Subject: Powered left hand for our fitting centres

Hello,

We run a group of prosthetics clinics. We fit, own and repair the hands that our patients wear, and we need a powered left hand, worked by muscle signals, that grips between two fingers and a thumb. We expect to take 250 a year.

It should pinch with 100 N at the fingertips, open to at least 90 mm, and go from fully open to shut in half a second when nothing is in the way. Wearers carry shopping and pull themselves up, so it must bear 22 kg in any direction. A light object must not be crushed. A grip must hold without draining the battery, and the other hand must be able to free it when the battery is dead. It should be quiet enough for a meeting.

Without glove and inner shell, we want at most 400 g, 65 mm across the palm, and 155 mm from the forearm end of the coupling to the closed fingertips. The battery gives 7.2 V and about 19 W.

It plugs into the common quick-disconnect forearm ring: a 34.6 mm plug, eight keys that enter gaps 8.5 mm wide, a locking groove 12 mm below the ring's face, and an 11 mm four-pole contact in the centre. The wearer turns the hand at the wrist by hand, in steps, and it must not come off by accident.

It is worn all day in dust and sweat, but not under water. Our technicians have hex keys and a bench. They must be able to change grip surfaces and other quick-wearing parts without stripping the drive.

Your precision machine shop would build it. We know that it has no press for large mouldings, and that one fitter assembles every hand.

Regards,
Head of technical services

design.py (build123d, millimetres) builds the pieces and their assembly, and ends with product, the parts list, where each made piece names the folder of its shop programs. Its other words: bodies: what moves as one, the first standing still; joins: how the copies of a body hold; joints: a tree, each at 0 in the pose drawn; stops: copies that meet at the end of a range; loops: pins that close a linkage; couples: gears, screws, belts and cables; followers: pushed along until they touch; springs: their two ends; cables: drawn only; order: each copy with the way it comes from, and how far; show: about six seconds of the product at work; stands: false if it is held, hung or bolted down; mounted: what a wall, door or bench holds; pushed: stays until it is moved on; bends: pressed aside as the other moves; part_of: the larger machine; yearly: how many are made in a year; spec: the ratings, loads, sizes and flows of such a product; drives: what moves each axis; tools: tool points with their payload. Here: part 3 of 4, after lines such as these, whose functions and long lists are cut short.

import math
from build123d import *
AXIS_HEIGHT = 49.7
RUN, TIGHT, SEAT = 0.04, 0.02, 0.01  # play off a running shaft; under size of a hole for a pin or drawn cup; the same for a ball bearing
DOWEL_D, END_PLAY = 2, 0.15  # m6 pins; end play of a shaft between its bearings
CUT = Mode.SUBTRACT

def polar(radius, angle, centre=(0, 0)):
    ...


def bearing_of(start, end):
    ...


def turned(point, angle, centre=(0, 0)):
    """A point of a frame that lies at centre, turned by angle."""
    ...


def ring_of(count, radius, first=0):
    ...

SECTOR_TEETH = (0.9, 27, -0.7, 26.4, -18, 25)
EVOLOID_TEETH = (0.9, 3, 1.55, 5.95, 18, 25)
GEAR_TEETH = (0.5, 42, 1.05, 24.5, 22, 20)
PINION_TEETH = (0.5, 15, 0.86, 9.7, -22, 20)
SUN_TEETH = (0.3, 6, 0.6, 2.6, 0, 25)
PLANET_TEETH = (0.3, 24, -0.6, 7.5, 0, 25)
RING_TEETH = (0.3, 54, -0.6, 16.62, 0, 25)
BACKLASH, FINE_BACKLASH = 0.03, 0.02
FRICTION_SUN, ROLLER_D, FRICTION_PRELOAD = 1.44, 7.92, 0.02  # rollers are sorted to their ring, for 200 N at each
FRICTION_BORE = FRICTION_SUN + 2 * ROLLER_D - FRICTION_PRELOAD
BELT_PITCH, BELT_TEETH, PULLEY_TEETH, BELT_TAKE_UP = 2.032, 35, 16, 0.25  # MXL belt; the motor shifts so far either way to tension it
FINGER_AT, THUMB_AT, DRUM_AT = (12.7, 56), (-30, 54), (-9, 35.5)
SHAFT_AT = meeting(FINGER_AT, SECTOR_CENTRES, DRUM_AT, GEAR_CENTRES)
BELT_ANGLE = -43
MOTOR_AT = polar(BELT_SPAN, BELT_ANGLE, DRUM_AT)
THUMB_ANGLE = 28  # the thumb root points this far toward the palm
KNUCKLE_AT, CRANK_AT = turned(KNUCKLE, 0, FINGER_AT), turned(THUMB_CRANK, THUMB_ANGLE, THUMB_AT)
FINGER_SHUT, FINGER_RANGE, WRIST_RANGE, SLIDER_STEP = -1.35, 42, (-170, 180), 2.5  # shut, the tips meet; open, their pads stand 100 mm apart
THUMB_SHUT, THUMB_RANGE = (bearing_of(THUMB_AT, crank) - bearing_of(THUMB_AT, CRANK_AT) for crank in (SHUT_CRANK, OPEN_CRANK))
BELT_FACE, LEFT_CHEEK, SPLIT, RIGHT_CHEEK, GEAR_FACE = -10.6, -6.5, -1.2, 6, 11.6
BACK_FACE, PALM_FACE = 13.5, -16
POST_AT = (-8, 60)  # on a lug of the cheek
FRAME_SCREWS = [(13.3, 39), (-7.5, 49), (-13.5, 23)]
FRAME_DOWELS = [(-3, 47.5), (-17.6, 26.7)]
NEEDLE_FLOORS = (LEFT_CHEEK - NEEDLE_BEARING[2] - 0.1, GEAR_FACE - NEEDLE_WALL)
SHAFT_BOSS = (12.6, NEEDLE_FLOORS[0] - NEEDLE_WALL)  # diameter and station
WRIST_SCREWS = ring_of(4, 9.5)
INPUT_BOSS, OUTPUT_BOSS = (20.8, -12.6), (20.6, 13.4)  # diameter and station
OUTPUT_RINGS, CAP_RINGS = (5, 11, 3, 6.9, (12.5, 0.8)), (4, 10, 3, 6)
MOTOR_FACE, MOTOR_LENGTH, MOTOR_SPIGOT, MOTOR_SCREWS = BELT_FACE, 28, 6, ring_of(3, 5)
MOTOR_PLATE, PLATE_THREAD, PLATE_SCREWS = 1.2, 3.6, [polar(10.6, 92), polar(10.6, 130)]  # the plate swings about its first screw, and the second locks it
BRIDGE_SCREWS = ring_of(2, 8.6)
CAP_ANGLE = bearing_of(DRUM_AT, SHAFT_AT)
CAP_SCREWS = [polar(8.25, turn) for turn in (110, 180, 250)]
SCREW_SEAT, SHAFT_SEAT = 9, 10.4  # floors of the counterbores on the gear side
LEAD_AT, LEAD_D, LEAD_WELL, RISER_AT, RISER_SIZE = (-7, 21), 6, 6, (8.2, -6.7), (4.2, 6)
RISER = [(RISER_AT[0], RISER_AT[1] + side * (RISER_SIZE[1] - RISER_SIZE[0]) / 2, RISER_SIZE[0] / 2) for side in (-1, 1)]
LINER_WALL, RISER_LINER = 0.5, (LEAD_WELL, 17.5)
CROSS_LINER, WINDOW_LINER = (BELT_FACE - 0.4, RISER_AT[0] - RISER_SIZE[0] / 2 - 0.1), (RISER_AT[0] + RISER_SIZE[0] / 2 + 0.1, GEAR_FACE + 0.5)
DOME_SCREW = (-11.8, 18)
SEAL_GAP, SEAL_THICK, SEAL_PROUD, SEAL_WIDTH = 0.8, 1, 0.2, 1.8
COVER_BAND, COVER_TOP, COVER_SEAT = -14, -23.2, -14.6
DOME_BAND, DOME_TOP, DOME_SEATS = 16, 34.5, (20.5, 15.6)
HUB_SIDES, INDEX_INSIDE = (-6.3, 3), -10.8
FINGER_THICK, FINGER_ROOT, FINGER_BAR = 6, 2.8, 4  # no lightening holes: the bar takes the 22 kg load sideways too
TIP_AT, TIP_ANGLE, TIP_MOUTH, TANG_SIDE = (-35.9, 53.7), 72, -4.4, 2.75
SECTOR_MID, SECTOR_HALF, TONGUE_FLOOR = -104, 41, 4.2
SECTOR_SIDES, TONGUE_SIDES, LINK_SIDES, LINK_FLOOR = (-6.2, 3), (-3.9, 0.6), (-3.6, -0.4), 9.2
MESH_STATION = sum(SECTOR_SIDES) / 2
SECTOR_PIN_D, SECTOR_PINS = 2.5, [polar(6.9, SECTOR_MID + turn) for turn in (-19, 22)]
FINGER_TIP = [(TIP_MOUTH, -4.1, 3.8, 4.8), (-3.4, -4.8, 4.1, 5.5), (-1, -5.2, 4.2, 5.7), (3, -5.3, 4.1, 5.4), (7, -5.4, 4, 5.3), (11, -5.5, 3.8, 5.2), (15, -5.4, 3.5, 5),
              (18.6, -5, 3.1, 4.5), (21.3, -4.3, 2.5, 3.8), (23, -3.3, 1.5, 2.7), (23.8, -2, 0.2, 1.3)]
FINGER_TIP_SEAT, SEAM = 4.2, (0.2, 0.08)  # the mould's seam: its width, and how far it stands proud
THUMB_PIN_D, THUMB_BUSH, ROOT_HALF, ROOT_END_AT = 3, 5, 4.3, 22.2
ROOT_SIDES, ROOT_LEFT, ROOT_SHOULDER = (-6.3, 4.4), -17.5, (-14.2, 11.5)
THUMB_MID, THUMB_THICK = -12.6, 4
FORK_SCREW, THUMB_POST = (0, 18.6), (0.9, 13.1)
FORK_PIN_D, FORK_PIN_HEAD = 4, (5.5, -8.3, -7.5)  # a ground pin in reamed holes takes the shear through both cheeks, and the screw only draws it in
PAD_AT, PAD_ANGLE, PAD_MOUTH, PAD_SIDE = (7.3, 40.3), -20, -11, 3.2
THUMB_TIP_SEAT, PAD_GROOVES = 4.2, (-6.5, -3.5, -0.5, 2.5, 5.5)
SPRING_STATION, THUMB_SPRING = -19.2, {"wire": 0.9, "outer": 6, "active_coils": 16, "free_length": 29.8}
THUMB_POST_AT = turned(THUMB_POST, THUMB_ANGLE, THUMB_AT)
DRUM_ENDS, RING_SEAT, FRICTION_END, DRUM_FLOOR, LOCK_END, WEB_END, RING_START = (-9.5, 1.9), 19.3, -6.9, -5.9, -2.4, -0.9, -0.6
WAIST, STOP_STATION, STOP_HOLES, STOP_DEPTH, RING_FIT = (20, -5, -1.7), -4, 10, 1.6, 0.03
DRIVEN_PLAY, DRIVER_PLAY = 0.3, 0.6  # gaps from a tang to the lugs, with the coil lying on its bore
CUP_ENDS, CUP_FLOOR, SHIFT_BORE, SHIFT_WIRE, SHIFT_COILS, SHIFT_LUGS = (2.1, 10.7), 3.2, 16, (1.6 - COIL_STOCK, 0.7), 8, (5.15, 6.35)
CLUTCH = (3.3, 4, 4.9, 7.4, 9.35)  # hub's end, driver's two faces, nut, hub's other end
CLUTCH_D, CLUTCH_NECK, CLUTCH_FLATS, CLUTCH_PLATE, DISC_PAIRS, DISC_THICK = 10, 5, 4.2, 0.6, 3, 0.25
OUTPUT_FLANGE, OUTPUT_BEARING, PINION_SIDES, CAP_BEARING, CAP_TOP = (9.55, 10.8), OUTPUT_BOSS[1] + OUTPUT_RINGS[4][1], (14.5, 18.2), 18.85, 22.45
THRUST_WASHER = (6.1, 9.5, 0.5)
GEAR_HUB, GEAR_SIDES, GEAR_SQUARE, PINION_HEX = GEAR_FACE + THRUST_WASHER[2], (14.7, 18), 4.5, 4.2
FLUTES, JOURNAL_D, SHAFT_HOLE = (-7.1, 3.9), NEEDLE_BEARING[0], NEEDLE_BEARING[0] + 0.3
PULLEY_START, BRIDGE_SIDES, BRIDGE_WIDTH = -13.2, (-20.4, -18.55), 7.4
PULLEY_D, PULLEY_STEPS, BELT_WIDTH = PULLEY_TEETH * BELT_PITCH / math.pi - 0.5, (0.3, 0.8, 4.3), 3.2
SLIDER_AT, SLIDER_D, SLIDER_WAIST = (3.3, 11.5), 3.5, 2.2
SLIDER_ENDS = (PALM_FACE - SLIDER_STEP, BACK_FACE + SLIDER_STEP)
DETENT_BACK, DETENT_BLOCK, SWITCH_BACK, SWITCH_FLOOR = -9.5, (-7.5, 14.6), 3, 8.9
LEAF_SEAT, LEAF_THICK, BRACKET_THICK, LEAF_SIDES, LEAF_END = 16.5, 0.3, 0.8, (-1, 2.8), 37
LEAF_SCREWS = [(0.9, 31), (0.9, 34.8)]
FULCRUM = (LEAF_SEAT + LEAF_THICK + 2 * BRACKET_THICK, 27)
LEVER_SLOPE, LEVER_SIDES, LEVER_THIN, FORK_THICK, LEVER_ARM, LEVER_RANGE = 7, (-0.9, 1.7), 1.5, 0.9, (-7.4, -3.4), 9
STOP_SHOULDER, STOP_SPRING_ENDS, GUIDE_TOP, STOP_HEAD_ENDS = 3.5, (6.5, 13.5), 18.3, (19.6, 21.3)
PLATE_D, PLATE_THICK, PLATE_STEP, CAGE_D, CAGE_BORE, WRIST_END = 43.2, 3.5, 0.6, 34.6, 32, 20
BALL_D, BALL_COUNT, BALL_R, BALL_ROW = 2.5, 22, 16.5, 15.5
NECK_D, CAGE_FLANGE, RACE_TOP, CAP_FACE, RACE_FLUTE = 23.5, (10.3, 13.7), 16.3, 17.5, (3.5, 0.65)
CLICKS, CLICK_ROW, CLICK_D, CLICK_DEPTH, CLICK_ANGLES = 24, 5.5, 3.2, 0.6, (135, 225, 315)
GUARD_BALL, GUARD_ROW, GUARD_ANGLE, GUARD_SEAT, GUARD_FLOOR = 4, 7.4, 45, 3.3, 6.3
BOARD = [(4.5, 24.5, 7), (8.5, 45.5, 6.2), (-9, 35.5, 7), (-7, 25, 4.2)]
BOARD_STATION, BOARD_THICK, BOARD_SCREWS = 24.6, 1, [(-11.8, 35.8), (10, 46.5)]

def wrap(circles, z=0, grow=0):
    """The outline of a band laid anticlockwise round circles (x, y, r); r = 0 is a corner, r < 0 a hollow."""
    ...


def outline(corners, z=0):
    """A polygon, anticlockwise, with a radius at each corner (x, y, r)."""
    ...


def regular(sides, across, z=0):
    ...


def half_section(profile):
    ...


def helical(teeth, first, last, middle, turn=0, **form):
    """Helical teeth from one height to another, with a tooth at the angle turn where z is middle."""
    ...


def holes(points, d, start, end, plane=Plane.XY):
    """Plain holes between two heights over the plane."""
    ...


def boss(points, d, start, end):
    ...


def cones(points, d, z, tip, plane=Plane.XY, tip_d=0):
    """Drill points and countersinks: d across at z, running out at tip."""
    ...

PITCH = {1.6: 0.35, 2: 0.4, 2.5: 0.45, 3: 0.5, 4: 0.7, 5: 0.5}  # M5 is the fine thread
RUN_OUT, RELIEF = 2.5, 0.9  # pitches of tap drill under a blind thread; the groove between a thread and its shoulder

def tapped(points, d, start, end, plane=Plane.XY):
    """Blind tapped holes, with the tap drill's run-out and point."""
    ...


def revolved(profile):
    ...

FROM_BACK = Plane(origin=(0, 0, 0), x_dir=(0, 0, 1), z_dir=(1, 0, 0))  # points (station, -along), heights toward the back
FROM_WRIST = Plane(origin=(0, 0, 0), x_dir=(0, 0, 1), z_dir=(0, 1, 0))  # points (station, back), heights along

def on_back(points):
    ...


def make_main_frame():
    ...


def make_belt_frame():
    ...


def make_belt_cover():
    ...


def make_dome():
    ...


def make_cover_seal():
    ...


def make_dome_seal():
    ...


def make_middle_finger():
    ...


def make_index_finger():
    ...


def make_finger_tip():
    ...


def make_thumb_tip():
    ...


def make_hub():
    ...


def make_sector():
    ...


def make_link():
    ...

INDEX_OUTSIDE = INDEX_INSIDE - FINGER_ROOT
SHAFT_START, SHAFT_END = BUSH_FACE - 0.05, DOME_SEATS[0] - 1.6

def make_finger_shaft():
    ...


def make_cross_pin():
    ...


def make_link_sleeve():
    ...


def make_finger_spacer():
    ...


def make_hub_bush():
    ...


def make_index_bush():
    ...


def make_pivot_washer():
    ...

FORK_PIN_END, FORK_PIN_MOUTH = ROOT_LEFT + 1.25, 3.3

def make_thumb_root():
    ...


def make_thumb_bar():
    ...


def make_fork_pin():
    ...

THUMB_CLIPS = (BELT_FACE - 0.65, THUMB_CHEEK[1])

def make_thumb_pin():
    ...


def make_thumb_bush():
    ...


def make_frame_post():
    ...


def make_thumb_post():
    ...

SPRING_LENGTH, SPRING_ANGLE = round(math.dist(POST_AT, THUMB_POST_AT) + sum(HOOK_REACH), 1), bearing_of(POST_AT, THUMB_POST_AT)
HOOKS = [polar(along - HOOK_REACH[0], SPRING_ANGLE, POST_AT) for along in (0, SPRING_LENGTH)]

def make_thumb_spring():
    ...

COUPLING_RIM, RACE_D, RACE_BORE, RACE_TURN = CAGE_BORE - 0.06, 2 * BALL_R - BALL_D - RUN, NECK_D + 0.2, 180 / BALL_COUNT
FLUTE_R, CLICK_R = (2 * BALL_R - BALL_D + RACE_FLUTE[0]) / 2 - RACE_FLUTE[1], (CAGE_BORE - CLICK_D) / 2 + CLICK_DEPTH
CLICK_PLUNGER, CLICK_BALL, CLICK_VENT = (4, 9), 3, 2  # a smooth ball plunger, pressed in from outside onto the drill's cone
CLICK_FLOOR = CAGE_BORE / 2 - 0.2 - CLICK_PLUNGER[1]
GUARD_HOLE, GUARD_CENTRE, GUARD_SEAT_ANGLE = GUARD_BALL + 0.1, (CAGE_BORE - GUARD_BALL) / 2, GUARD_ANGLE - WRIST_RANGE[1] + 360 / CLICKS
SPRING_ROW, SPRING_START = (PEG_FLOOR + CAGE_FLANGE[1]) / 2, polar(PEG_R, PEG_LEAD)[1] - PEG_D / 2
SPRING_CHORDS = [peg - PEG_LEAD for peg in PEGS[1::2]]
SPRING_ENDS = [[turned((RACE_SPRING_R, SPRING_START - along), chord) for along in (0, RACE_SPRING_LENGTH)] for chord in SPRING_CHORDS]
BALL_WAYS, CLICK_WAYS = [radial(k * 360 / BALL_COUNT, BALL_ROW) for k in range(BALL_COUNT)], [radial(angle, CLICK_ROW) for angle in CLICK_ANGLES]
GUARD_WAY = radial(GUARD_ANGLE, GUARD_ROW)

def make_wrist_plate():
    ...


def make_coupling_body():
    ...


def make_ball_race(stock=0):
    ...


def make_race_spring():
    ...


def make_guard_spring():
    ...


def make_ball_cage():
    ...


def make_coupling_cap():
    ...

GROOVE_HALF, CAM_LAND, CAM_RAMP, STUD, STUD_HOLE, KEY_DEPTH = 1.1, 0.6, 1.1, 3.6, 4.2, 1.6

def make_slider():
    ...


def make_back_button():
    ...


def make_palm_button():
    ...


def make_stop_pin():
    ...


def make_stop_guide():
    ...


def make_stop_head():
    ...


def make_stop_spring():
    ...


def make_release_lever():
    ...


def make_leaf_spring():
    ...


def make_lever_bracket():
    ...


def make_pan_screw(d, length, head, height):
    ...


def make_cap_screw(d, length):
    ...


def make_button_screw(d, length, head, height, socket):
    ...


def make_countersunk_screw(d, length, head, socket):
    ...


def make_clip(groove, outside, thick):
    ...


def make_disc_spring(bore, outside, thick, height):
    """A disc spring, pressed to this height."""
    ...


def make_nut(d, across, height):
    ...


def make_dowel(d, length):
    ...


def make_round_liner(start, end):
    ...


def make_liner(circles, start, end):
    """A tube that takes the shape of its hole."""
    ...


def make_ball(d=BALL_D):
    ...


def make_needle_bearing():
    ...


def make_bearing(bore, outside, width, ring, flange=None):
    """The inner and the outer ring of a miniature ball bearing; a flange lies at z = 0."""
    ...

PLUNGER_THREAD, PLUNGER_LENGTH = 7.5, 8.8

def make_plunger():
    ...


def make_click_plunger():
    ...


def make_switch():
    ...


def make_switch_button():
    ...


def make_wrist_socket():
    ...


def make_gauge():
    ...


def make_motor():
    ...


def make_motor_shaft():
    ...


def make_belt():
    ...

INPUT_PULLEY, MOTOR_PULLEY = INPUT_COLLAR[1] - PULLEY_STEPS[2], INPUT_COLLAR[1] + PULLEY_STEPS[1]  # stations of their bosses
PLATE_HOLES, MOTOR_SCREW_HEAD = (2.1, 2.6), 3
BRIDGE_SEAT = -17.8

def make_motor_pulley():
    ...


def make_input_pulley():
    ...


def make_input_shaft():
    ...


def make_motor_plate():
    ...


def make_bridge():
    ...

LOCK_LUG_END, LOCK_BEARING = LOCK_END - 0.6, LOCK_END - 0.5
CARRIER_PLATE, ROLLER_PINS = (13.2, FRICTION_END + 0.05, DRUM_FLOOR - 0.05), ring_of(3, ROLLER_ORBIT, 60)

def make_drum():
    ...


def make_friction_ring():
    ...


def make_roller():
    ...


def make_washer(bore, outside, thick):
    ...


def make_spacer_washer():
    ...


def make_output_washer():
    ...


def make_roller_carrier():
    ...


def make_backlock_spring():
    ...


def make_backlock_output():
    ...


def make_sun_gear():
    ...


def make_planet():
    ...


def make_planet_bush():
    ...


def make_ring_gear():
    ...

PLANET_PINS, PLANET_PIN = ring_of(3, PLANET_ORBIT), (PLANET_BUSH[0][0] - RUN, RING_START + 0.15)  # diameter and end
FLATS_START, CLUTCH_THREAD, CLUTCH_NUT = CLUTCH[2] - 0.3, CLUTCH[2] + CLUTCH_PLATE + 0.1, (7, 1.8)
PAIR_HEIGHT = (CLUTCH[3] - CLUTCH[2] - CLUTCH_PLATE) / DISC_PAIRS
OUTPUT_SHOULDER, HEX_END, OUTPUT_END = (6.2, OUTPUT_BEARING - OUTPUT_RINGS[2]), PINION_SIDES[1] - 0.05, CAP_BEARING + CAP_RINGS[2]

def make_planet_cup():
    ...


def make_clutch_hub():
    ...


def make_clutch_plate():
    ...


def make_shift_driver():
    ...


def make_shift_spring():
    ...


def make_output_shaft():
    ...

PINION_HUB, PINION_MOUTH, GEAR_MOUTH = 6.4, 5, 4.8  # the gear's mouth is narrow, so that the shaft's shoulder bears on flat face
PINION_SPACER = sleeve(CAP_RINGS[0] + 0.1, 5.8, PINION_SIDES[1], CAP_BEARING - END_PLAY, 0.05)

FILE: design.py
GEAR = [(GEAR_SQUARE - 0.1, GEAR_HUB), (9, GEAR_HUB, 0.2), (9, GEAR_SIDES[0]), (GEAR_TEETH[3], GEAR_SIDES[0]), (GEAR_TEETH[3], GEAR_SIDES[1]), (GEAR_SQUARE - 0.1, GEAR_SIDES[1])]
GEAR_HOLES, GEAR_MIDDLE = ring_of(5, 7.4), sum(GEAR_SIDES) / 2
CAP_FLANGE, CAP_D, CAP_BOSS, CAP_LIP, CAP_ROOM, FLANGE_ROOM = OUTPUT_BOSS[1] + 1.8, 22.4, 12.6, 8.5, 10.4, (OUTPUT_RINGS[4][0] + 0.3, OUTPUT_BEARING + 0.05)

BEARING_CAP = [(OUTPUT_BOSS[0] + RUN, OUTPUT_BOSS[1] - 0.9, 0.15), (CAP_D, OUTPUT_BOSS[1] - 0.9), (CAP_D, CAP_FLANGE, 0.2),
               (CAP_BOSS, CAP_FLANGE), (CAP_BOSS, CAP_TOP, 0.6), (CAP_LIP, CAP_TOP), (CAP_LIP, OUTPUT_END),
               (CAP_RINGS[1] - SEAT, OUTPUT_END), (CAP_RINGS[1] - SEAT, CAP_BEARING + 0.1), (CAP_ROOM, CAP_BEARING - 0.3), (CAP_ROOM, FLANGE_ROOM[1]), FLANGE_ROOM,
               (FLANGE_ROOM[0], OUTPUT_BOSS[1]), (OUTPUT_BOSS[0] + RUN, OUTPUT_BOSS[1])]
SHAFT_CLIP, SHAFT_TOP = SHAFT_BOSS[1] - THRUST_WASHER[2] - END_PLAY - 0.75, GEAR_SIDES[1] - 0.3
PINION_SHAFT = [(0, SHAFT_CLIP - 1.2), (JOURNAL_D, SHAFT_CLIP - 1.2, 0.4), (JOURNAL_D, SHAFT_CLIP), (4, SHAFT_CLIP),
                (4, SHAFT_CLIP + 0.75), (JOURNAL_D, SHAFT_CLIP + 0.75), (JOURNAL_D, FLUTES[0]),
                (EVOLOID_TEETH[3], FLUTES[0]), (EVOLOID_TEETH[3], FLUTES[1]), (JOURNAL_D, FLUTES[1]), (JOURNAL_D, SHAFT_TOP, 0.7), (0, SHAFT_TOP)]
GEAR_THREAD, EVOLOID_FORM = 6.2, {"start": 1.72, "root": 1.58, "backlash": 2 * BACKLASH}


def make_output_pinion():
    with BuildPart() as pinion:
        add(helical(PINION_TEETH, *PINION_SIDES, GEAR_MIDDLE))
        boss([(0, 0)], PINION_HUB, OUTPUT_BEARING, PINION_SIDES[0])
        extrude(regular(6, PINION_HEX, OUTPUT_BEARING), 6, mode=CUT)
        cones([(0, 0)], PINION_MOUTH, OUTPUT_BEARING, OUTPUT_BEARING + PINION_MOUTH / 2)
    return pinion.part


def make_pinion_spacer():
    return revolved(PINION_SPACER)


def make_gear():
    with BuildPart() as gear:
        add(helical(GEAR_TEETH, *GEAR_SIDES, GEAR_MIDDLE))
        revolve(half_section([(0, GEAR_HUB), *GEAR[1:3], (0, GEAR_SIDES[0])]), Axis.Z)
        holes(GEAR_HOLES, 5.5, *GEAR_SIDES)
        extrude(regular(4, GEAR_SQUARE, GEAR_HUB), 8, mode=CUT)
        cones([(0, 0)], GEAR_MOUTH, GEAR_HUB, GEAR_HUB + GEAR_MOUTH / 2)
    return gear.part


def make_bearing_cap():
    with BuildPart() as cap:
        revolve(half_section(BEARING_CAP), Axis.Z)
        holes([(math.dist(DRUM_AT, SHAFT_AT), 0)], GEAR_TEETH[3] + 0.8, 0, GEAR_SIDES[1] + 0.3)
        holes(CAP_SCREWS, 2.2, OUTPUT_BOSS[1], CAP_FLANGE)
    return cap.part


def make_three_tooth_shaft():
    with BuildPart() as shaft:
        revolve(half_section([*PINION_SHAFT[:7], (0, FLUTES[0])]), Axis.Z)
        add(helical(EVOLOID_TEETH, *FLUTES, MESH_STATION, **EVOLOID_FORM))
        revolve(half_section([(0, FLUTES[1]), *PINION_SHAFT[9:]]), Axis.Z)
        with BuildSketch(Plane.XY.offset(GEAR_HUB)):
            Circle(JOURNAL_D)
            add(regular(4, GEAR_SQUARE - RUN), mode=CUT)
        extrude(amount=SHAFT_TOP - GEAR_HUB, mode=CUT)
        tapped([(0, 0)], 3, SHAFT_TOP, SHAFT_TOP - GEAR_THREAD)
    return shaft.part


def make_thrust_washer():
    return make_washer(*THRUST_WASHER)


# ---- Board and plugs. The board's top faces the mechanism; its Y runs toward the wrist.
SOCKETS = {"Wrist": (4, (-8.2, 29.5)), "Motor": (3, (-1.1, 29.5)), "Hall": (6, (7.2, 29.5)), "Gauge": (5, (3, 38.5)), "Switch": (2, (-4.2, 38.5))}  # ways, no two alike; place
SOCKET_PITCH, SOCKET_DEPTH, SOCKET_HEIGHT = 1.2, 4.5, 1.5


def make_board():
    with BuildPart() as board:
        extrude(wrap([(x, -y, r) for x, y, r in BOARD[::-1]]), BOARD_THICK)
        holes([(x, -y) for x, y in BOARD_SCREWS], 2.2, 0, BOARD_THICK)
    return board.part


def plug_outline(ways, grip=0):
    """A plug from above; its cut corner keys it."""
    half, end = (ways + 0.5) * SOCKET_PITCH / 2 + grip, SOCKET_DEPTH / 2 - 0.4 + grip
    return outline([(-half, -end, 0), (half - 0.6, -end, 0), (half, 0.6 - end, 0), (half, end, 0), (-half, end, 0)], 0.3)


def make_socket(name):
    ways = SOCKETS[name][0]
    with BuildPart() as socket:
        Box((ways + 1.5) * SOCKET_PITCH, SOCKET_DEPTH, SOCKET_HEIGHT, align=(Align.CENTER, Align.CENTER, Align.MIN))
        extrude(plug_outline(ways), SOCKET_HEIGHT, mode=CUT)
    return socket.part


def make_plug(name):
    with BuildPart() as plug:
        extrude(plug_outline(SOCKETS[name][0], 0.01), SOCKET_HEIGHT)
    return plug.part


# ---- Places
BACK = Pos(0, 0, AXIS_HEIGHT)  # X across, Y toward the forearm, Z toward the back
SIDE = BACK * FROM_BACK.location
WRIST = BACK * FROM_WRIST.location
FLIP = Rot(180, 0, 0)
SHAFT_TURN = bearing_of(SHAFT_AT, FINGER_AT)
OUTPUT_TURN = CAP_ANGLE + 180 / PINION_TEETH[1] - (SHAFT_TURN - CAP_ANGLE - 180) * GEAR_TEETH[1] / PINION_TEETH[1]
TIP_STATIONS = (INDEX_INSIDE - FINGER_THICK + FINGER_BAR / 2, HUB_SIDES[1] + FINGER_THICK - FINGER_BAR / 2)
GAUGE_AT = (-ROOT_HALF, 11, -10.6)
DETENT_BALL = SLIDER_AT[0] - (SLIDER_WAIST - RUN) / 2 - BALL_D / 2 * math.hypot(1, (SLIDER_D - SLIDER_WAIST) / 2 / GROOVE_HALF)
CLICK_CENTRE = CLICK_R + (CLICK_D - CLICK_BALL) / 2


def at(point, station=0, turn=0):
    return SIDE * Pos(*point, station) * Rot(0, 0, turn)


if __name__ == "__main__":
    fingers, thumb, drum = at(FINGER_AT), at(THUMB_AT, 0, THUMB_ANGLE), at(DRUM_AT)
    tips = [at(turned(TIP_AT, 0, FINGER_AT), station, TIP_ANGLE) for station in TIP_STATIONS]
    pad = thumb * Pos(*PAD_AT, THUMB_MID) * Rot(0, 0, PAD_ANGLE)
    output, shaft, cap, belt = at(DRUM_AT, 0, OUTPUT_TURN), at(SHAFT_AT, 0, SHAFT_TURN), at(DRUM_AT, 0, CAP_ANGLE), at(DRUM_AT, 0, BELT_ANGLE)
    motor, board = at(MOTOR_AT, MOTOR_FACE, BELT_ANGLE), at((0, 0), BOARD_STATION + BOARD_THICK) * FLIP
    slider, stop = BACK * Pos(SLIDER_AT[0], -SLIDER_AT[1], 0), BACK * Pos(STOP_STATION, -DRUM_AT[1], 0)
    lever = BACK * Pos(0, -FULCRUM[1], FULCRUM[0]) * Rot(-LEVER_SLOPE, 0, 0)
    switch = slider * Pos(0, SLIDER_AT[1] - SWITCH_FLOOR, SWITCH_BACK) * Rot(90, 0, 90)
    clicks = [WRIST * across.location for across in CLICK_WAYS]
    on_board = {name: at(place, BOARD_STATION) * FLIP for name, (ways, place) in SOCKETS.items()}

    finger_tip, roller, planet, needles, thrust_washer = make_finger_tip(), make_roller(), make_planet(), make_needle_bearing(), make_thrust_washer()
    ball, click_plunger, click_ball, race_spring, thumb_clip = make_ball(), make_click_plunger(), make_ball(CLICK_BALL), make_race_spring(), make_clip(2.3, 6, 0.6)
    tip_screw, finger_screw, frame_screw, cover_screw = make_button_screw(2.5, 6, 4.7, 1.4, 1.5), make_button_screw(3, 5, 5.7, 1.65, 2), make_cap_screw(2.5, 14), make_cap_screw(2.5, 8)
    dome_screw, bridge_screw, cap_screw, wrist_screw = make_cap_screw(2.5, 6), make_cap_screw(2, 8), make_cap_screw(2, 4), make_countersunk_screw(3, 25, 6.7, 2)
    leaf_screw, motor_screw, board_screw = make_pan_screw(1.6, 4, 3.2, 1.3), make_countersunk_screw(1.6, 3, MOTOR_SCREW_HEAD, 0.9), make_pan_screw(2, 4, 4, 1.6)
    dowel, sector_pin, planet_bush, insert = make_dowel(DOWEL_D, 8), make_dowel(SECTOR_PIN_D, 8), make_planet_bush(), revolved([(2, -3), (3, -3), (3, 0), (2, 0)])
    disc_spring = make_disc_spring(5.2, CLUTCH_D, DISC_THICK, PAIR_HEIGHT - DISC_THICK + 0.02)
    input_rings, lock_rings = make_bearing(2, 5, 2.3, 2.9, (6.1, 0.6)), make_bearing(5, 8, 2, 5.9, (9.2, 0.5))
    output_rings, cap_rings = make_bearing(*OUTPUT_RINGS), make_bearing(*CAP_RINGS)
    discs = [drum * Pos(0, 0, CLUTCH[3] - (k + 0.5) * PAIR_HEIGHT) * Rot(180 * k, 0, 0) * Pos(0, 0, nested * DISC_THICK - PAIR_HEIGHT / 2 - 0.01)
             for k in reversed(range(DISC_PAIRS)) for nested in (k % 2, 1 - k % 2)]
    input_seats = [at(DRUM_AT, PULLEY_START), at(DRUM_AT, INPUT_PULLEY - END_PLAY) * FLIP]

    assembly = Compound(children=[
        WRIST * make_ball_cage(),  # Ball cage-1
        *[WRIST * Pos(*p, BALL_ROW) * ball for p in ring_of(BALL_COUNT, BALL_R)],  # Wrist ball
        WRIST * make_ball_race(),  # Ball race-1
        *[WRIST * Pos(*ends[0], SPRING_ROW) * Rot(0, 0, chord) * Rot(90, 0, 0) * race_spring for ends, chord in zip(SPRING_ENDS, SPRING_CHORDS)],  # Race spring
        WRIST * make_wrist_plate(),  # Wrist plate-1
        WRIST * make_coupling_body(),  # Coupling body-1
        WRIST * make_coupling_cap(),  # Coupling cap-1
        WRIST * make_wrist_socket(),  # Coaxial socket-1
        *[WRIST * Pos(*p, WRIST_END) * wrist_screw for p in WRIST_SCREWS],  # Wrist screw
        *[place * Pos(0, 0, CLICK_FLOOR) * click_plunger for place in clicks],  # Click plunger
        *[place * Pos(0, 0, CLICK_CENTRE) * click_ball for place in clicks],  # Click ball
        WRIST * GUARD_WAY.location * Pos(0, 0, GUARD_FLOOR) * make_guard_spring(),  # Guard spring-1
        WRIST * GUARD_WAY.location * Pos(0, 0, GUARD_CENTRE) * make_ball(GUARD_BALL),  # Guard ball-1
        at((DETENT_BACK, SLIDER_AT[1]), DETENT_BLOCK[0]) * make_plunger(),  # Ball plunger-1
        at((DETENT_BACK, SLIDER_AT[1]), DETENT_BALL) * ball,  # Plunger ball-1
        SIDE * make_main_frame(),  # Main frame-1
        SIDE * make_belt_frame(),  # Belt frame-1
        *[at(p, SPLIT - 4) * dowel for p in FRAME_DOWELS],  # Frame dowel
        *[at(p, SCREW_SEAT) * frame_screw for p in FRAME_SCREWS],  # Frame screw
        SIDE * FROM_WRIST.location * make_liner(RISER, *RISER_LINER),  # Riser liner-1
        at(LEAD_AT) * make_round_liner(*CROSS_LINER),  # Cross liner-1
        at(LEAD_AT) * make_round_liner(*WINDOW_LINER),  # Window liner-1
        SIDE * make_belt_cover(),  # Belt cover-1
        at((0, 0), BELT_FACE - SEAL_THICK) * make_cover_seal(),  # Cover seal-1
        *[place * cover_screw for place in (*[at(p, COVER_SEAT) * FLIP for p in FRAME_SCREWS], at(DOME_SCREW, DOME_SEATS[1]))],  # Cover screw
        SIDE * make_dome(),  # Dome-1
        at((0, 0), GEAR_FACE) * make_dome_seal(),  # Dome seal-1
        at(FINGER_AT, DOME_SEATS[0]) * dome_screw,  # Dome screw-1
        motor * make_motor(),  # Motor-1
        motor * make_motor_shaft(),  # Motor rotor-1
        motor * make_motor_plate(),  # Motor plate-1
        *[motor * Pos(*p, -MOTOR_PLATE) * FLIP * motor_screw for p in MOTOR_SCREWS],  # Motor screw
        *[motor * Pos(*p, -MOTOR_PLATE) * FLIP * cap_screw for p in PLATE_SCREWS],  # Plate screw
        at(MOTOR_AT, MOTOR_PULLEY, BELT_ANGLE) * FLIP * make_motor_pulley(),  # Motor pulley-1
        at(DRUM_AT, INPUT_PULLEY) * make_input_pulley(),  # Input pulley-1
        belt * Pos(0, 0, INPUT_PULLEY + sum(PULLEY_STEPS[1:]) / 2) * make_belt(),  # Belt-1
        drum * make_input_shaft(),  # Input shaft-1
        *[place * input_rings[0] for place in input_seats],  # Input bearing inner
        *[place * input_rings[1] for place in input_seats],  # Input bearing outer
        belt * make_bridge(),  # Bridge-1
        *[belt * Pos(*p, BRIDGE_SEAT) * FLIP * bridge_screw for p in BRIDGE_SCREWS],  # Bridge screw
        drum * make_drum(),  # Drum-1
        drum * make_friction_ring(),  # Friction ring-1
        *[drum * Pos(*p) * roller for p in ROLLER_PINS],  # Roller
        drum * Pos(0, 0, FRICTION_END) * make_spacer_washer(),  # Spacer washer-1
        drum * make_roller_carrier(),  # Roller carrier-1
        drum * make_backlock_spring(),  # Backlock spring-1
        drum * make_backlock_output(),  # Backlock output-1
        drum * Pos(0, 0, LOCK_BEARING) * lock_rings[0],  # Backlock bearing inner-1
        drum * Pos(0, 0, LOCK_BEARING) * lock_rings[1],  # Backlock bearing outer-1
        drum * Pos(0, 0, WEB_END) * make_output_washer(),  # Output washer-1
        drum * make_ring_gear(),  # Ring gear-1
        drum * make_sun_gear(),  # Sun gear-1
        *[drum * Pos(*p) * planet for p in PLANET_PINS],  # Planet
        *[drum * Pos(*p) * planet_bush for p in PLANET_PINS],  # Planet bush
        drum * make_planet_cup(),  # Planet cup-1
        drum * make_clutch_hub(),  # Clutch hub-1
        drum * Pos(0, 0, CLUTCH[2]) * make_clutch_plate(),  # Clutch plate-1
        *[place * disc_spring for place in discs],  # Sensing spring
        drum * Pos(0, 0, CLUTCH[3]) * make_nut(CLUTCH_NECK, *CLUTCH_NUT),  # Clutch nut-1
        output * make_shift_driver(),  # Shift driver-1
        output * make_shift_spring(),  # Shift spring-1
        output * make_output_shaft(),  # Output shaft-1
        drum * Pos(0, 0, OUTPUT_BEARING) * FLIP * output_rings[0],  # Output bearing inner-1
        drum * Pos(0, 0, OUTPUT_BEARING) * FLIP * output_rings[1],  # Output bearing outer-1
        output * make_output_pinion(),  # Output pinion-1
        drum * make_pinion_spacer(),  # Pinion spacer-1
        drum * Pos(0, 0, CAP_BEARING) * cap_rings[0],  # Cap bearing inner-1
        drum * Pos(0, 0, CAP_BEARING) * cap_rings[1],  # Cap bearing outer-1
        cap * make_bearing_cap(),  # Bearing cap-1
        *[cap * Pos(*p, CAP_FLANGE) * cap_screw for p in CAP_SCREWS],  # Cap screw
        shaft * make_three_tooth_shaft(),  # Three tooth shaft-1
        shaft * make_gear(),  # Gear-1
        shaft * Pos(0, 0, GEAR_SIDES[1]) * make_washer(3.2, 7, 0.5),  # Gear washer-1
        shaft * Pos(0, 0, GEAR_SIDES[1] + 0.5) * make_button_screw(3, 6, 5.7, 1.65, 2),  # Gear screw-1
        at(SHAFT_AT, SHAFT_CLIP + 0.025, -90) * make_clip(4, 9, 0.7),  # Shaft clip-1
        *[place * needles for place in (at(SHAFT_AT, NEEDLE_FLOORS[0]), at(SHAFT_AT, NEEDLE_FLOORS[1]) * FLIP)],  # Needle bearing
        *[place * thrust_washer for place in (at(SHAFT_AT, SHAFT_BOSS[1]) * FLIP, at(SHAFT_AT, GEAR_FACE))],  # Thrust washer
        fingers * make_sector(),  # Sector-1
        fingers * make_hub(),  # Sector hub-1
        *[fingers * Pos(*p, sum(HUB_SIDES) / 2 - 4) * sector_pin for p in SECTOR_PINS],  # Sector pin
        fingers * make_hub_bush(),  # Hub bush-1
        fingers * make_finger_shaft(),  # Finger shaft-1
        fingers * make_index_bush(),  # Index bush-1
        fingers * make_pivot_washer(),  # Pivot washer-1
        at(FINGER_AT, SHAFT_START) * FLIP * make_button_screw(3, 6, 6.9, 1.65, 2),  # Pivot screw-1
        at(FINGER_AT, INDEX_INSIDE) * make_index_finger(),  # Index finger-1
        at(FINGER_AT, HUB_SIDES[1]) * make_middle_finger(),  # Middle finger-1
        at(KNUCKLE_AT) * make_cross_pin(),  # Cross pin-1
        at(KNUCKLE_AT) * make_finger_spacer(),  # Finger spacer-1
        at(KNUCKLE_AT) * make_link_sleeve(),  # Link sleeve-1
        *[place * finger_screw for place in (at(KNUCKLE_AT, INDEX_OUTSIDE) * FLIP, at(KNUCKLE_AT, HUB_SIDES[1] + FINGER_ROOT))],  # Finger screw
        *[place * finger_tip for place in tips],  # Finger tip
        *[place * tip_screw for place in (tips[0] * FLIP * Pos(0, 0, FINGER_TIP_SEAT), tips[1] * Pos(0, 0, FINGER_TIP_SEAT), pad * FLIP * Pos(0, 0, THUMB_TIP_SEAT))],  # Tip screw
        at(KNUCKLE_AT, LINK_SIDES[0] + 0.1, bearing_of(KNUCKLE_AT, CRANK_AT)) * make_link(),  # Link-1
        at(CRANK_AT, ROOT_SIDES[0] + 0.35) * make_dowel(THUMB_PIN_D, 10),  # Link pin-1
        thumb * make_thumb_root(),  # Thumb root-1
        thumb * make_thumb_bush(),  # Thumb bush-1
        thumb * Pos(0, 0, THUMB_MID) * make_thumb_bar(),  # Thumb bar-1
        thumb * Pos(*FORK_SCREW) * make_fork_pin(),  # Fork pin-1
        thumb * Pos(*FORK_SCREW, ROOT_LEFT) * FLIP * make_countersunk_screw(2.5, 8, 5.6, 1.5),  # Thumb screw-1
        pad * make_thumb_tip(),  # Thumb tip-1
        thumb * Pos(*GAUGE_AT) * make_gauge(),  # Force gauge-1
        thumb * make_thumb_pin(),  # Thumb pin-1
        *[at(THUMB_AT, station + 0.025) * thumb_clip for station in THUMB_CLIPS],  # Thumb clip
        at(POST_AT) * make_frame_post(),  # Frame post-1
        at(THUMB_POST_AT) * make_thumb_post(),  # Thumb post-1
        at(HOOKS[0], SPRING_STATION, SPRING_ANGLE - 90) * Rot(-90, 0, 0) * make_thumb_spring(),  # Thumb spring-1
        slider * make_slider(),  # Slider-1
        slider * make_back_button(),  # Back button-1
        slider * Pos(0, 0, SLIDER_ENDS[0]) * FLIP * make_palm_button(),  # Palm button-1
        switch * make_switch(),  # Power switch-1
        switch * make_switch_button(),  # Switch button-1
        lever * make_release_lever(),  # Release lever-1
        lever * Pos(LEVER_ARM[0], 0, 0) * Rot(0, 90, 0) * make_dowel(1.5, 10),  # Fulcrum pin-1
        stop * make_stop_pin(),  # Stop pin-1
        stop * Pos(0, 0, STOP_SPRING_ENDS[0]) * make_stop_spring(),  # Stop spring-1
        stop * make_stop_guide(),  # Stop guide-1
        stop * make_stop_head(),  # Stop head-1
        BACK * Pos(0, 0, LEAF_SEAT) * make_leaf_spring(),  # Leaf spring-1
        BACK * Pos(0, 0, LEAF_SEAT + LEAF_THICK) * make_lever_bracket(),  # Lever bracket-1
        *[BACK * Pos(*p, LEAF_SEAT + LEAF_THICK + BRACKET_THICK) * leaf_screw for p in on_back(LEAF_SCREWS)],  # Leaf screw
        board * make_board(),  # Controller board-1
        *[at(p, BOARD_STATION) * FLIP * board_screw for p in BOARD_SCREWS],  # Board screw
        *[at(p, BOARD_STATION + BOARD_THICK) * FLIP * insert for p in BOARD_SCREWS],  # Board insert
        on_board["Wrist"] * make_socket("Wrist"),  # Wrist socket-1
        on_board["Wrist"] * make_plug("Wrist"),  # Wrist plug-1
        on_board["Motor"] * make_socket("Motor"),  # Motor socket-1
        on_board["Motor"] * make_plug("Motor"),  # Motor plug-1
        on_board["Hall"] * make_socket("Hall"),  # Hall socket-1
        on_board["Hall"] * make_plug("Hall"),  # Hall plug-1
        on_board["Gauge"] * make_socket("Gauge"),  # Gauge socket-1
        on_board["Gauge"] * make_plug("Gauge"),  # Gauge plug-1
        on_board["Switch"] * make_socket("Switch"),  # Switch socket-1
        on_board["Switch"] * make_plug("Switch"),  # Switch plug-1
    ])


# ---- The product
def spot(point, station=0):
    return [station, -point[1], point[0] + AXIS_HEIGHT]


def way(angle):
    """A direction in the side view."""
    back, along = polar(1, angle)
    return [0, -along, back]


def on_wrist(point, z):
    return [point[1], z, point[0] + AXIS_HEIGHT]


def outward(angle):
    """A direction away from the wrist's axis."""
    back, station = polar(1, angle)
    return [station, 0, back]


def copies(name, count, first=1):
    return [f"{name}-{k}" for k in range(first, first + count)]


def rings(name, number=1):
    return [f"{name} bearing inner-{number}", f"{name} bearing outer-{number}"]


def put(names, side, travel=30, **more):
    return {"put": [names] if isinstance(names, str) else names, "from": side, "travel": travel, **more}


def group(name, first, *steps):
    return {"group": name, "steps": [{"put": [first]}, *steps]}


def hinge(name, on, point, station, **more):
    return {"name": name, "type": "hinge", "on": on, "moves": name, "at": spot(point, station), "axis": LEFT, **more}


def thread(male, d, start, end, centre=(0, 0)):
    return {"male": male, "d": d, "pitch": PITCH[d], "from": [*centre, start], "to": [*centre, end]}


RIGHT, LEFT, ABOVE, BELOW, BEHIND, AHEAD = [1, 0, 0], [-1, 0, 0], [0, 0, 1], [0, 0, -1], [0, 1, 0], [0, -1, 0]
FRICTION_RATIO, PLANET_RATIO = 1 + FRICTION_BORE / FRICTION_SUN, 1 + RING_TEETH[1] / SUN_TEETH[1]
LOST_MOTION = round(math.degrees(DRIVER_PLAY / SHIFT_LUGS[1]), 1)
PINCH = 100  # newtons; the index finger faces the thumb, and may take it all
PINCH_AT = spot(turned((FINGER_TIP[6][1], FINGER_TIP[6][0]), TIP_ANGLE, turned(TIP_AT, 0, FINGER_AT)), TIP_STATIONS[0])

ALUMINIUM, STRONG_ALUMINIUM, STAINLESS, BRONZE = "aluminium 6061-T6", "aluminium 7075-T6", "stainless steel 303", "phosphor bronze"
GEAR_STEEL, TOUGH_STEEL, ROLLING_STEEL, SPRING_STEEL = "case-hardening steel 16MnCr5", "alloy steel 42CrMo4", "bearing steel 100Cr6", "stainless spring steel 301"
HARD_STAINLESS = "stainless steel 420"

MADE = [
    (ALUMINIUM, "black anodised", ["Coupling body"]),
    (STRONG_ALUMINIUM, "black anodised", ["Main frame", "Belt frame", "Wrist plate"]),
    (TOUGH_STEEL, "blackened steel", ["Ball cage"]),
    (STRONG_ALUMINIUM, "aluminium", ["Coupling cap", "Index finger", "Middle finger", "Finger spacer", "Thumb root", "Thumb bar", "Motor pulley", "Input pulley", "Bridge", "Bearing cap"]),
    (STAINLESS, "stainless steel", ["Pivot washer", "Thumb post", "Back button", "Palm button", "Stop guide", "Stop head", "Pinion spacer"]),
    ("stainless steel 304", "stainless steel", ["Lever bracket", "Spacer washer", "Stop spring", "Thumb spring", "Race spring", "Motor plate"]),
    (SPRING_STEEL, "stainless steel", ["Leaf spring", "Output washer", "Clutch plate"]),
    ("spring steel", "steel", ["Backlock spring", "Shift spring", "Guard spring"]),
    (BRONZE, "bronze", ["Link", "Hub bush", "Index bush", "Thumb bush", "Thrust washer", "Planet bush", "Roller carrier", "Shift driver"]),
    (GEAR_STEEL, "steel", ["Drum", "Planet cup", "Sun gear", "Planet", "Output pinion", "Gear", "Three tooth shaft", "Sector"]),
    (TOUGH_STEEL, "steel", ["Ring gear", "Backlock output", "Clutch hub", "Output shaft"]),
    (ROLLING_STEEL, "steel", ["Input shaft", "Roller", "Friction ring"]),
    (HARD_STAINLESS, "stainless steel", ["Ball race", "Sector hub", "Link sleeve", "Finger shaft", "Cross pin", "Thumb pin", "Slider", "Frame post", "Stop pin", "Release lever", "Fork pin"]),
    ("PA12", "black paint", ["Dome", "Belt cover"]),
    ("TPU", "black plastic", ["Finger tip", "Thumb tip"]),
    ("silicone", "#8496a6 rubber", ["Cover seal", "Dome seal"]),
    ("FR4", "green plastic", ["Controller board"]),
]
pieces = {name: {"folder": name.lower().replace(" ", "_"), "material": material, "finish": finish} for material, finish, names in MADE for name in names}
pieces |= {name: {"bought": size, "finish": "stainless steel"} for name, size in {
    "Wrist ball": "BALL 2.5", "Guard ball": "BALL 4", "Wrist screw": "ISO10642 M3x25", "Frame dowel": "ISO2338 2x8", "Frame screw": "ISO4762 M2.5x14",
    "Bridge screw": "ISO4762 M2x8", "Plate screw": "ISO4762 M2x4", "Cap screw": "ISO4762 M2x4", "Gear washer": "ISO7089 M3",
    "Gear screw": "ISO7380 M3x6", "Shaft clip": "DIN6799 4", "Finger screw": "ISO7380 M3x5", "Tip screw": "ISO7380 M2.5x6",
    "Thumb screw": "ISO10642 M2.5x8", "Leaf screw": "ISO7045 M1.6x4", "Board screw": "ISO7045 M2x4", "Dome screw": "ISO4762 M2.5x6"}.items()}
pieces |= {name: {"bought": f"hardened dowel pin {size}, ISO 8734", "material": HARD_STAINLESS, "finish": "stainless steel"}
           for name, size in {"Sector pin": "2.5 x 8", "Link pin": "3 x 10", "Fulcrum pin": "1.5 x 10"}.items()}
pieces |= {f"{name} bearing {ring}": {"bought": f"{size} ball bearing", "material": "steel", "finish": "steel", "grams": grams * share}
           for name, size, grams in (("Input", "F682ZZ 2 x 5 x 2.3 flanged", 0.24), ("Backlock", "MF85 5 x 8 x 2 flanged", 0.33),
                                     ("Output", "F685 5 x 11 x 3 flanged", 1.3), ("Cap", "MR104 4 x 10 x 3", 0.95))
           for ring, share in (("inner", 0.3), ("outer", 0.7))}
pieces |= {f"{name} {half}": {"bought": f"Pico-EZmate {ways}-way {half} 3 A", "material": "PA6", "finish": finish, "grams": 0.05}
           for name, (ways, _) in SOCKETS.items() for half, finish in (("socket", "black plastic"), ("plug", "white plastic"))}
MOTOR = "brushless motor 16 x 28, 7.2 V 2.1 ohm 5 mNm/A, with Hall sensors and a 10k thermistor in its winding"
PLUNGER, SWITCH = "M4 spring ball plunger, 12 to 18 N", "subminiature snap switch 30 V 0.5 A"
SMOOTH_PLUNGER = "smooth spring ball plunger 4 x 9, ball 3, stroke 0.9, 12 to 22 N"
pieces |= {
    "Sensing spring": {"bought": "disc spring 10 x 5.2 x 0.25, 0.55 high when free, DIN 2093 C", "material": "spring steel", "finish": "blackened steel", "grams": 0.11},
    "Clutch nut": {"bought": "thin hexagon nut M5 x 0.5, 7 across flats, 1.8 high", "material": "steel", "finish": "zinc steel", "threads": [thread(False, CLUTCH_NECK, 0, CLUTCH_NUT[1])]},
    "Needle bearing": {"bought": "HK0606 drawn cup needle bearing 6 x 10 x 6", "material": "steel", "finish": "steel", "grams": 1.5},
    "Motor screw": {"bought": "countersunk screw M1.6 x 3, hexagon socket", "material": "stainless steel", "finish": "stainless steel", "threads": [thread(True, 1.6, -0.7, -3)]},
    "Click plunger": {"bought": SMOOTH_PLUNGER, "material": "stainless steel", "finish": "stainless steel", "grams": 0.5},
    "Click ball": {"bought": SMOOTH_PLUNGER, "material": "stainless steel", "finish": "stainless steel", "grams": 0.11},
    "Riser liner": {"bought": "silicone tube 4.5 x 5.5", "material": "silicone", "finish": "white rubber"},
    "Cross liner": {"bought": "silicone tube 5 x 6", "material": "silicone", "finish": "white rubber"},
    "Window liner": {"bought": "silicone tube 5 x 6", "material": "silicone", "finish": "white rubber"},
    "Board insert": {"bought": "INSERT M2x3", "finish": "brass"},
    "Cover screw": {"bought": "ISO4762 M2.5x8", "finish": "blackened steel"},
    "Thumb clip": {"bought": "DIN6799 2.3", "finish": "blackened steel"},
    "Pivot screw": {"bought": "flanged button head screw M3 x 6, ISO 7380-2", "material": "stainless steel", "finish": "stainless steel", "threads": [thread(True, 3, 0, -6)]},
    "Motor": {"bought": MOTOR, "material": "steel", "finish": "black paint", "grams": 24, "threads": [thread(False, 1.6, 0, 2.5, p) for p in MOTOR_SCREWS]},
    "Motor rotor": {"bought": MOTOR, "material": "steel", "finish": "steel", "grams": 6},
    "Belt": {"bought": f"toothed belt MXL, {BELT_TEETH} teeth, 3.2 wide", "material": "rubber", "finish": "black rubber", "grams": 0.3},
    "Ball plunger": {"bought": PLUNGER, "material": "stainless steel", "finish": "stainless steel", "grams": 0.5, "threads": [thread(True, 4, 0, PLUNGER_THREAD)]},
    "Plunger ball": {"bought": PLUNGER, "material": "stainless steel", "finish": "stainless steel", "grams": 0.07},
    "Power switch": {"bought": SWITCH, "material": "PBT-GF30", "finish": "black plastic", "grams": 0.25},
    "Switch button": {"bought": SWITCH, "material": "acetal (POM)", "finish": "white plastic", "grams": 0.01},
    "Coaxial socket": {"bought": "4-pole coaxial socket of the quick-disconnect wrist, 18 V 3 A", "material": "brass", "finish": "gold", "grams": 3},
    "Force gauge": {"bought": "foil strain gauge, full bridge 1 kohm", "material": "PET", "finish": "#b9821f plastic", "grams": 0.02},
}
for name, threads in {"Frame post": [thread(True, 2.5, BELT_FACE + RELIEF, LEFT_CHEEK - 0.1)], "Belt frame": [thread(False, 2.5, BELT_FACE, LEFT_CHEEK, POST_AT)],
                      "Back button": [thread(True, 2, SLIDER_ENDS[1] - RELIEF, SLIDER_ENDS[1] - STUD)], "Palm button": [thread(True, 2, -RELIEF, -STUD)],
                      "Stop pin": [thread(True, 1.6, STOP_HEAD_ENDS[0] - 0.4, STOP_HEAD_ENDS[1])], "Stop head": [thread(False, 1.6, *STOP_HEAD_ENDS)],
                      "Clutch hub": [thread(True, CLUTCH_NECK, CLUTCH_THREAD, CLUTCH[4])], "Fork pin": [thread(False, 2.5, FORK_PIN_END, FORK_PIN_HEAD[2])],
                      "Slider": [thread(False, 2, end, end - math.copysign(STUD_HOLE, end)) for end in SLIDER_ENDS]}.items():
    pieces[name]["threads"] = threads
pieces["Leaf spring"]["flexible"] = pieces["Backlock spring"]["flexible"] = True
pieces["Ball cage"]["set"] = True

bodies = {
    "coupling": ["Ball cage-1", *copies("Wrist ball", BALL_COUNT), *copies("Race spring", 2)],
    "race": ["Ball race-1"],
    "hand": ["Wrist plate-1", "Coupling body-1", "Coupling cap-1", "Coaxial socket-1", *copies("Wrist screw", 4), *copies("Click plunger", len(CLICK_ANGLES)), "Guard spring-1", "Ball plunger-1",
             "Main frame-1", "Belt frame-1", *copies("Frame dowel", 2), *copies("Frame screw", 3), "Riser liner-1", "Cross liner-1", "Window liner-1", "Belt cover-1", "Cover seal-1",
             *copies("Cover screw", 4), "Dome-1", "Dome seal-1", "Dome screw-1",
             "Motor-1", "Motor plate-1", *copies("Motor screw", 3), *copies("Plate screw", 2),
             "Belt-1", *copies("Input bearing outer", 2), "Bridge-1", *copies("Bridge screw", 2), "Drum-1", "Friction ring-1", "Spacer washer-1",
             "Backlock bearing outer-1", "Output washer-1", "Ring gear-1", "Output bearing outer-1", "Cap bearing outer-1",
             "Bearing cap-1", *copies("Cap screw", 3), *copies("Needle bearing", 2), *copies("Thrust washer", 2),
             "Finger shaft-1", "Pivot screw-1", "Thumb pin-1", *copies("Thumb clip", 2), "Frame post-1", "Thumb spring-1", "Stop spring-1",
             "Stop guide-1", "Power switch-1", "Leaf spring-1", "Lever bracket-1", *copies("Leaf screw", 2),
             "Controller board-1", *copies("Board screw", 2), *copies("Board insert", 2), *[f"{name} {half}-1" for name in SOCKETS for half in ("socket", "plug")]],
    "fingers": ["Sector hub-1", "Sector-1", *copies("Sector pin", 2), "Hub bush-1", "Index bush-1", "Pivot washer-1", "Index finger-1", "Middle finger-1", "Cross pin-1", "Finger spacer-1",
                "Link sleeve-1", *copies("Finger screw", 2), *copies("Finger tip", 2), *copies("Tip screw", 2)],
    "link": ["Link-1"],
    "thumb": ["Thumb root-1", "Thumb bush-1", "Link pin-1", "Thumb bar-1", "Fork pin-1", "Thumb screw-1", "Thumb tip-1", "Tip screw-3", "Force gauge-1", "Thumb post-1"],
    "gear shaft": ["Three tooth shaft-1", "Gear-1", "Gear washer-1", "Gear screw-1", "Shaft clip-1"],
    "output": ["Output shaft-1", "Output pinion-1", "Pinion spacer-1", "Output bearing inner-1", "Cap bearing inner-1",
               "Shift spring-1", "Planet cup-1"],
    "shift driver": ["Shift driver-1"],
    **{f"planet {k}": [f"Planet-{k}", f"Planet bush-{k}"] for k in (1, 2, 3)},
    "sun": ["Sun gear-1", "Backlock output-1", "Backlock bearing inner-1", "Backlock spring-1", "Roller carrier-1", "Clutch hub-1", "Clutch plate-1",
            *copies("Sensing spring", 2 * DISC_PAIRS), "Clutch nut-1"],
    **{f"roller {k}": [f"Roller-{k}"] for k in (1, 2, 3)},
    "input": ["Input shaft-1", "Input pulley-1", *copies("Input bearing inner", 2)],
    "rotor": ["Motor rotor-1", "Motor pulley-1"],
    "slider": ["Slider-1", "Back button-1", "Palm button-1"],
    "release lever": ["Release lever-1", "Fulcrum pin-1"],
    "stop pin": ["Stop pin-1", "Stop head-1"],
    "switch button": ["Switch button-1"],
    **{f"wrist click {k}": [f"Click ball-{k}"] for k, _ in enumerate(CLICK_ANGLES, 1)},
    "release guard": ["Guard ball-1"],
    "slider click": ["Plunger ball-1"],
}

joins = [[a, b, "press"] for a, b in (
    *[(plunger, "Coupling body-1") for plunger in copies("Click plunger", len(CLICK_ANGLES))],
    ("Coaxial socket-1", "Coupling body-1"), ("Frame dowel-1", "Main frame-1"), ("Frame dowel-2", "Main frame-1"),
    ("Needle bearing-1", "Belt frame-1"), ("Needle bearing-2", "Main frame-1"), ("Finger shaft-1", "Main frame-1"),
    ("Input pulley-1", "Input shaft-1"), ("Input bearing outer-1", "Belt frame-1"), ("Input bearing outer-2", "Bridge-1"), ("Input bearing inner-1", "Input shaft-1"),
    ("Input bearing inner-2", "Input shaft-1"), ("Friction ring-1", "Drum-1"), ("Ring gear-1", "Drum-1"),
    ("Backlock bearing outer-1", "Drum-1"), ("Backlock bearing inner-1", "Backlock output-1"),
    ("Output bearing outer-1", "Main frame-1"), ("Output bearing inner-1", "Output shaft-1"), ("Cap bearing outer-1", "Bearing cap-1"), ("Cap bearing inner-1", "Output shaft-1"),
    *[(insert, "Dome-1") for insert in copies("Board insert", 2)], *zip(copies("Planet bush", 3), copies("Planet", 3)),
    *[(pin, "Sector hub-1") for pin in copies("Sector pin", 2)],
    ("Hub bush-1", "Sector hub-1"), ("Index bush-1", "Index finger-1"),
    ("Thumb bush-1", "Thumb root-1"), ("Link pin-1", "Thumb root-1"), ("Fork pin-1", "Thumb root-1"), ("Thumb post-1", "Thumb root-1"), ("Stop guide-1", "Belt frame-1"),
    ("Riser liner-1", "Main frame-1"), ("Cross liner-1", "Belt frame-1"))]
joins += [["Window liner-1", "Main frame-1", "glue"], ["Motor pulley-1", "Motor rotor-1", "glue"], ["Frame post-1", "Belt frame-1", "glue"], ["Fulcrum pin-1", "Release lever-1", "glue"],
          ["Force gauge-1", "Thumb root-1", "glue"], ["Power switch-1", "Main frame-1", "glue"], ["Clutch nut-1", "Clutch hub-1", "glue"],
          *[[f"{name} socket-1", "Controller board-1", "solder"] for name in SOCKETS], *[[f"{name} plug-1", f"{name} socket-1", "press"] for name in SOCKETS]]

joints = [
    {"name": "wrist", "type": "hinge", "on": "coupling", "moves": "hand", "at": on_wrist((0, 0), BALL_ROW), "axis": AHEAD,
     "range": list(WRIST_RANGE), "holds_by": ["Click ball-1", "Ball cage-1"]},
    {"name": "race", "type": "hinge", "on": "coupling", "moves": "race", "at": on_wrist((0, 0), RACE_TOP), "axis": AHEAD, "range": [0, RACE_TURN]},
    hinge("fingers", "hand", FINGER_AT, MESH_STATION, range=[FINGER_SHUT, FINGER_RANGE]),
    hinge("thumb", "hand", THUMB_AT, MESH_STATION, range=[-THUMB_RANGE, -THUMB_SHUT]),
    hinge("link", "fingers", KNUCKLE_AT, sum(LINK_SIDES) / 2),
    hinge("gear shaft", "hand", SHAFT_AT, MESH_STATION),
    hinge("output", "hand", DRUM_AT, OUTPUT_BEARING),
    *[hinge(f"planet {k + 1}", "output", turned(p, 0, DRUM_AT), RING_START + 1.3) for k, p in enumerate(PLANET_PINS)],
    hinge("shift driver", "output", DRUM_AT, CLUTCH[1], range=[-LOST_MOTION, LOST_MOTION], holds_by=["Clutch plate-1", "Shift driver-1"]),
    hinge("sun", "hand", DRUM_AT, LOCK_END),
    *[hinge(f"roller {k + 1}", "sun", turned(p, 0, DRUM_AT), FRICTION_END - 1.3) for k, p in enumerate(ROLLER_PINS)],
    hinge("input", "hand", DRUM_AT, PULLEY_START),
    hinge("rotor", "hand", MOTOR_AT, MOTOR_FACE),
    # The slider: toward the back is off, the middle is on, toward the palm is off and frees the drum
    {"name": "slider", "type": "slide", "on": "hand", "moves": "slider", "at": spot((0, SLIDER_AT[1]), SLIDER_AT[0]), "axis": ABOVE,
     "range": [-SLIDER_STEP, SLIDER_STEP], "holds_by": ["Plunger ball-1", "Slider-1"]},
    hinge("release lever", "hand", FULCRUM, sum(LEAF_SIDES) / 2, range=[0, LEVER_RANGE]),
    {"name": "stop pin", "type": "slide", "on": "hand", "moves": "stop pin", "at": spot((BACK_FACE, DRUM_AT[1]), STOP_STATION), "axis": ABOVE, "range": [0, 2]},
    {"name": "switch button", "type": "slide", "on": "hand", "moves": "switch button", "at": spot((SWITCH_BACK, SWITCH_FLOOR), SLIDER_AT[0]), "axis": AHEAD, "range": [0, 0.65]},
    *[{"name": f"wrist click {k}", "type": "slide", "on": "hand", "moves": f"wrist click {k}", "at": on_wrist(polar(CLICK_CENTRE, angle), CLICK_ROW), "axis": outward(angle),
       "range": [-CLICK_DEPTH - 0.1, 0]} for k, angle in enumerate(CLICK_ANGLES, 1)],
    {"name": "release guard", "type": "slide", "on": "hand", "moves": "release guard", "at": on_wrist(polar(GUARD_CENTRE, GUARD_ANGLE), GUARD_ROW), "axis": outward(GUARD_ANGLE),
     "range": [0, 0.8]},
    {"name": "slider click", "type": "slide", "on": "hand", "moves": "slider click", "at": spot((DETENT_BACK, SLIDER_AT[1]), DETENT_BALL), "axis": RIGHT, "range": [-0.6, 0]},
]

# The couples are those of the strong gear, 13 x 10 x 2.8 x 9 = 3276 to 1, with the cup locked to the output. In the fast gear the cup slips and the 10 is left out
couples = [
    {"follows": "gear shaft", "drive": "fingers", "ratio": -SECTOR_TEETH[1] / EVOLOID_TEETH[1], "between": ["Three tooth shaft-1", "Sector-1"]},
    {"follows": "output", "drive": "gear shaft", "ratio": -GEAR_TEETH[1] / PINION_TEETH[1], "between": ["Output pinion-1", "Gear-1"]},
    *[{"follows": f"planet {k}", "drive": "output", "ratio": -RING_TEETH[1] / PLANET_TEETH[1], "between": [f"Planet-{k}", "Ring gear-1"], "planet": True} for k in (1, 2, 3)],
    {"follows": "sun", "drive": "output", "ratio": PLANET_RATIO, "between": ["Sun gear-1", "Planet-1"], "planet": True},
    *[{"follows": f"roller {k}", "drive": "sun", "ratio": -FRICTION_BORE / ROLLER_D, "between": [f"Roller-{k}", "Friction ring-1"], "friction": True, "planet": True} for k in (1, 2, 3)],
    {"follows": "input", "drive": "sun", "ratio": FRICTION_RATIO, "between": ["Input shaft-1", "Roller-1"], "friction": True, "planet": True},
    {"follows": "rotor", "drive": "input", "between": ["Motor pulley-1", "Input pulley-1"], "belt": "Belt-1"},
]

order = [
    group("drum", "Drum-1", put(rings("Backlock"), LEFT), put("Backlock output-1", LEFT), put("Backlock spring-1", LEFT), put("Spacer washer-1", LEFT), put("Roller carrier-1", LEFT),
          put("Friction ring-1", LEFT), *[put(roller, LEFT) for roller in copies("Roller", 3)], put("Output washer-1", RIGHT), put("Ring gear-1", RIGHT), put("Sun gear-1", RIGHT)),
    group("clutch", "Clutch hub-1", put("Shift driver-1", RIGHT), put("Clutch plate-1", RIGHT),
          *[put(disc, RIGHT) for disc in copies("Sensing spring", 2 * DISC_PAIRS)], put("Clutch nut-1", RIGHT)),
    *[group(f"planet {k}", f"Planet-{k}", put(f"Planet bush-{k}", RIGHT)) for k in (1, 2, 3)],
    group("two-speed unit", "Planet cup-1", *[put(f"@planet {k}", LEFT) for k in (1, 2, 3)],
          put("Shift spring-1", RIGHT), put("@clutch", RIGHT), put("Output shaft-1", RIGHT)),
    group("gear pair", "Output pinion-1", put("Gear-1", way(CAP_ANGLE))),
    group("belt frame", "Belt frame-1", put("Needle bearing-1", RIGHT), put(rings("Input"), LEFT), put("Frame post-1", LEFT)),
    group("motor", "Motor plate-1", put(["Motor-1", "Motor rotor-1"], RIGHT), put(copies("Motor screw", 3), LEFT), put("Motor pulley-1", LEFT)),
    group("input", "Input shaft-1", put("Input pulley-1", LEFT)),
    group("cap", "Bearing cap-1", put(rings("Cap"), LEFT)),
    group("bridge", "Bridge-1", put(rings("Input", 2), RIGHT)),
    group("hub", "Sector hub-1", put("Sector-1", way(SECTOR_MID)), put(copies("Sector pin", 2), RIGHT), put("Hub bush-1", RIGHT), put("Middle finger-1", RIGHT)),
    group("thumb", "Thumb root-1", put("Thumb bush-1", LEFT), put("Link-1", way(THUMB_ANGLE - 90)), put("Link pin-1", RIGHT), put("Link sleeve-1", RIGHT),
          put("Thumb bar-1", way(THUMB_ANGLE + 90), 40), put("Fork pin-1", RIGHT), put("Thumb screw-1", LEFT),
          put("Thumb post-1", LEFT), put("Force gauge-1", way(THUMB_ANGLE + 180))),
    group("stop pin", "Stop pin-1", put("Stop spring-1", ABOVE), put("Stop guide-1", ABOVE), put("Stop head-1", ABOVE)),
    group("slider", "Slider-1", put("Palm button-1", BELOW)),
    group("lever", "Release lever-1", put("Fulcrum pin-1", RIGHT), put("Lever bracket-1", RIGHT)),
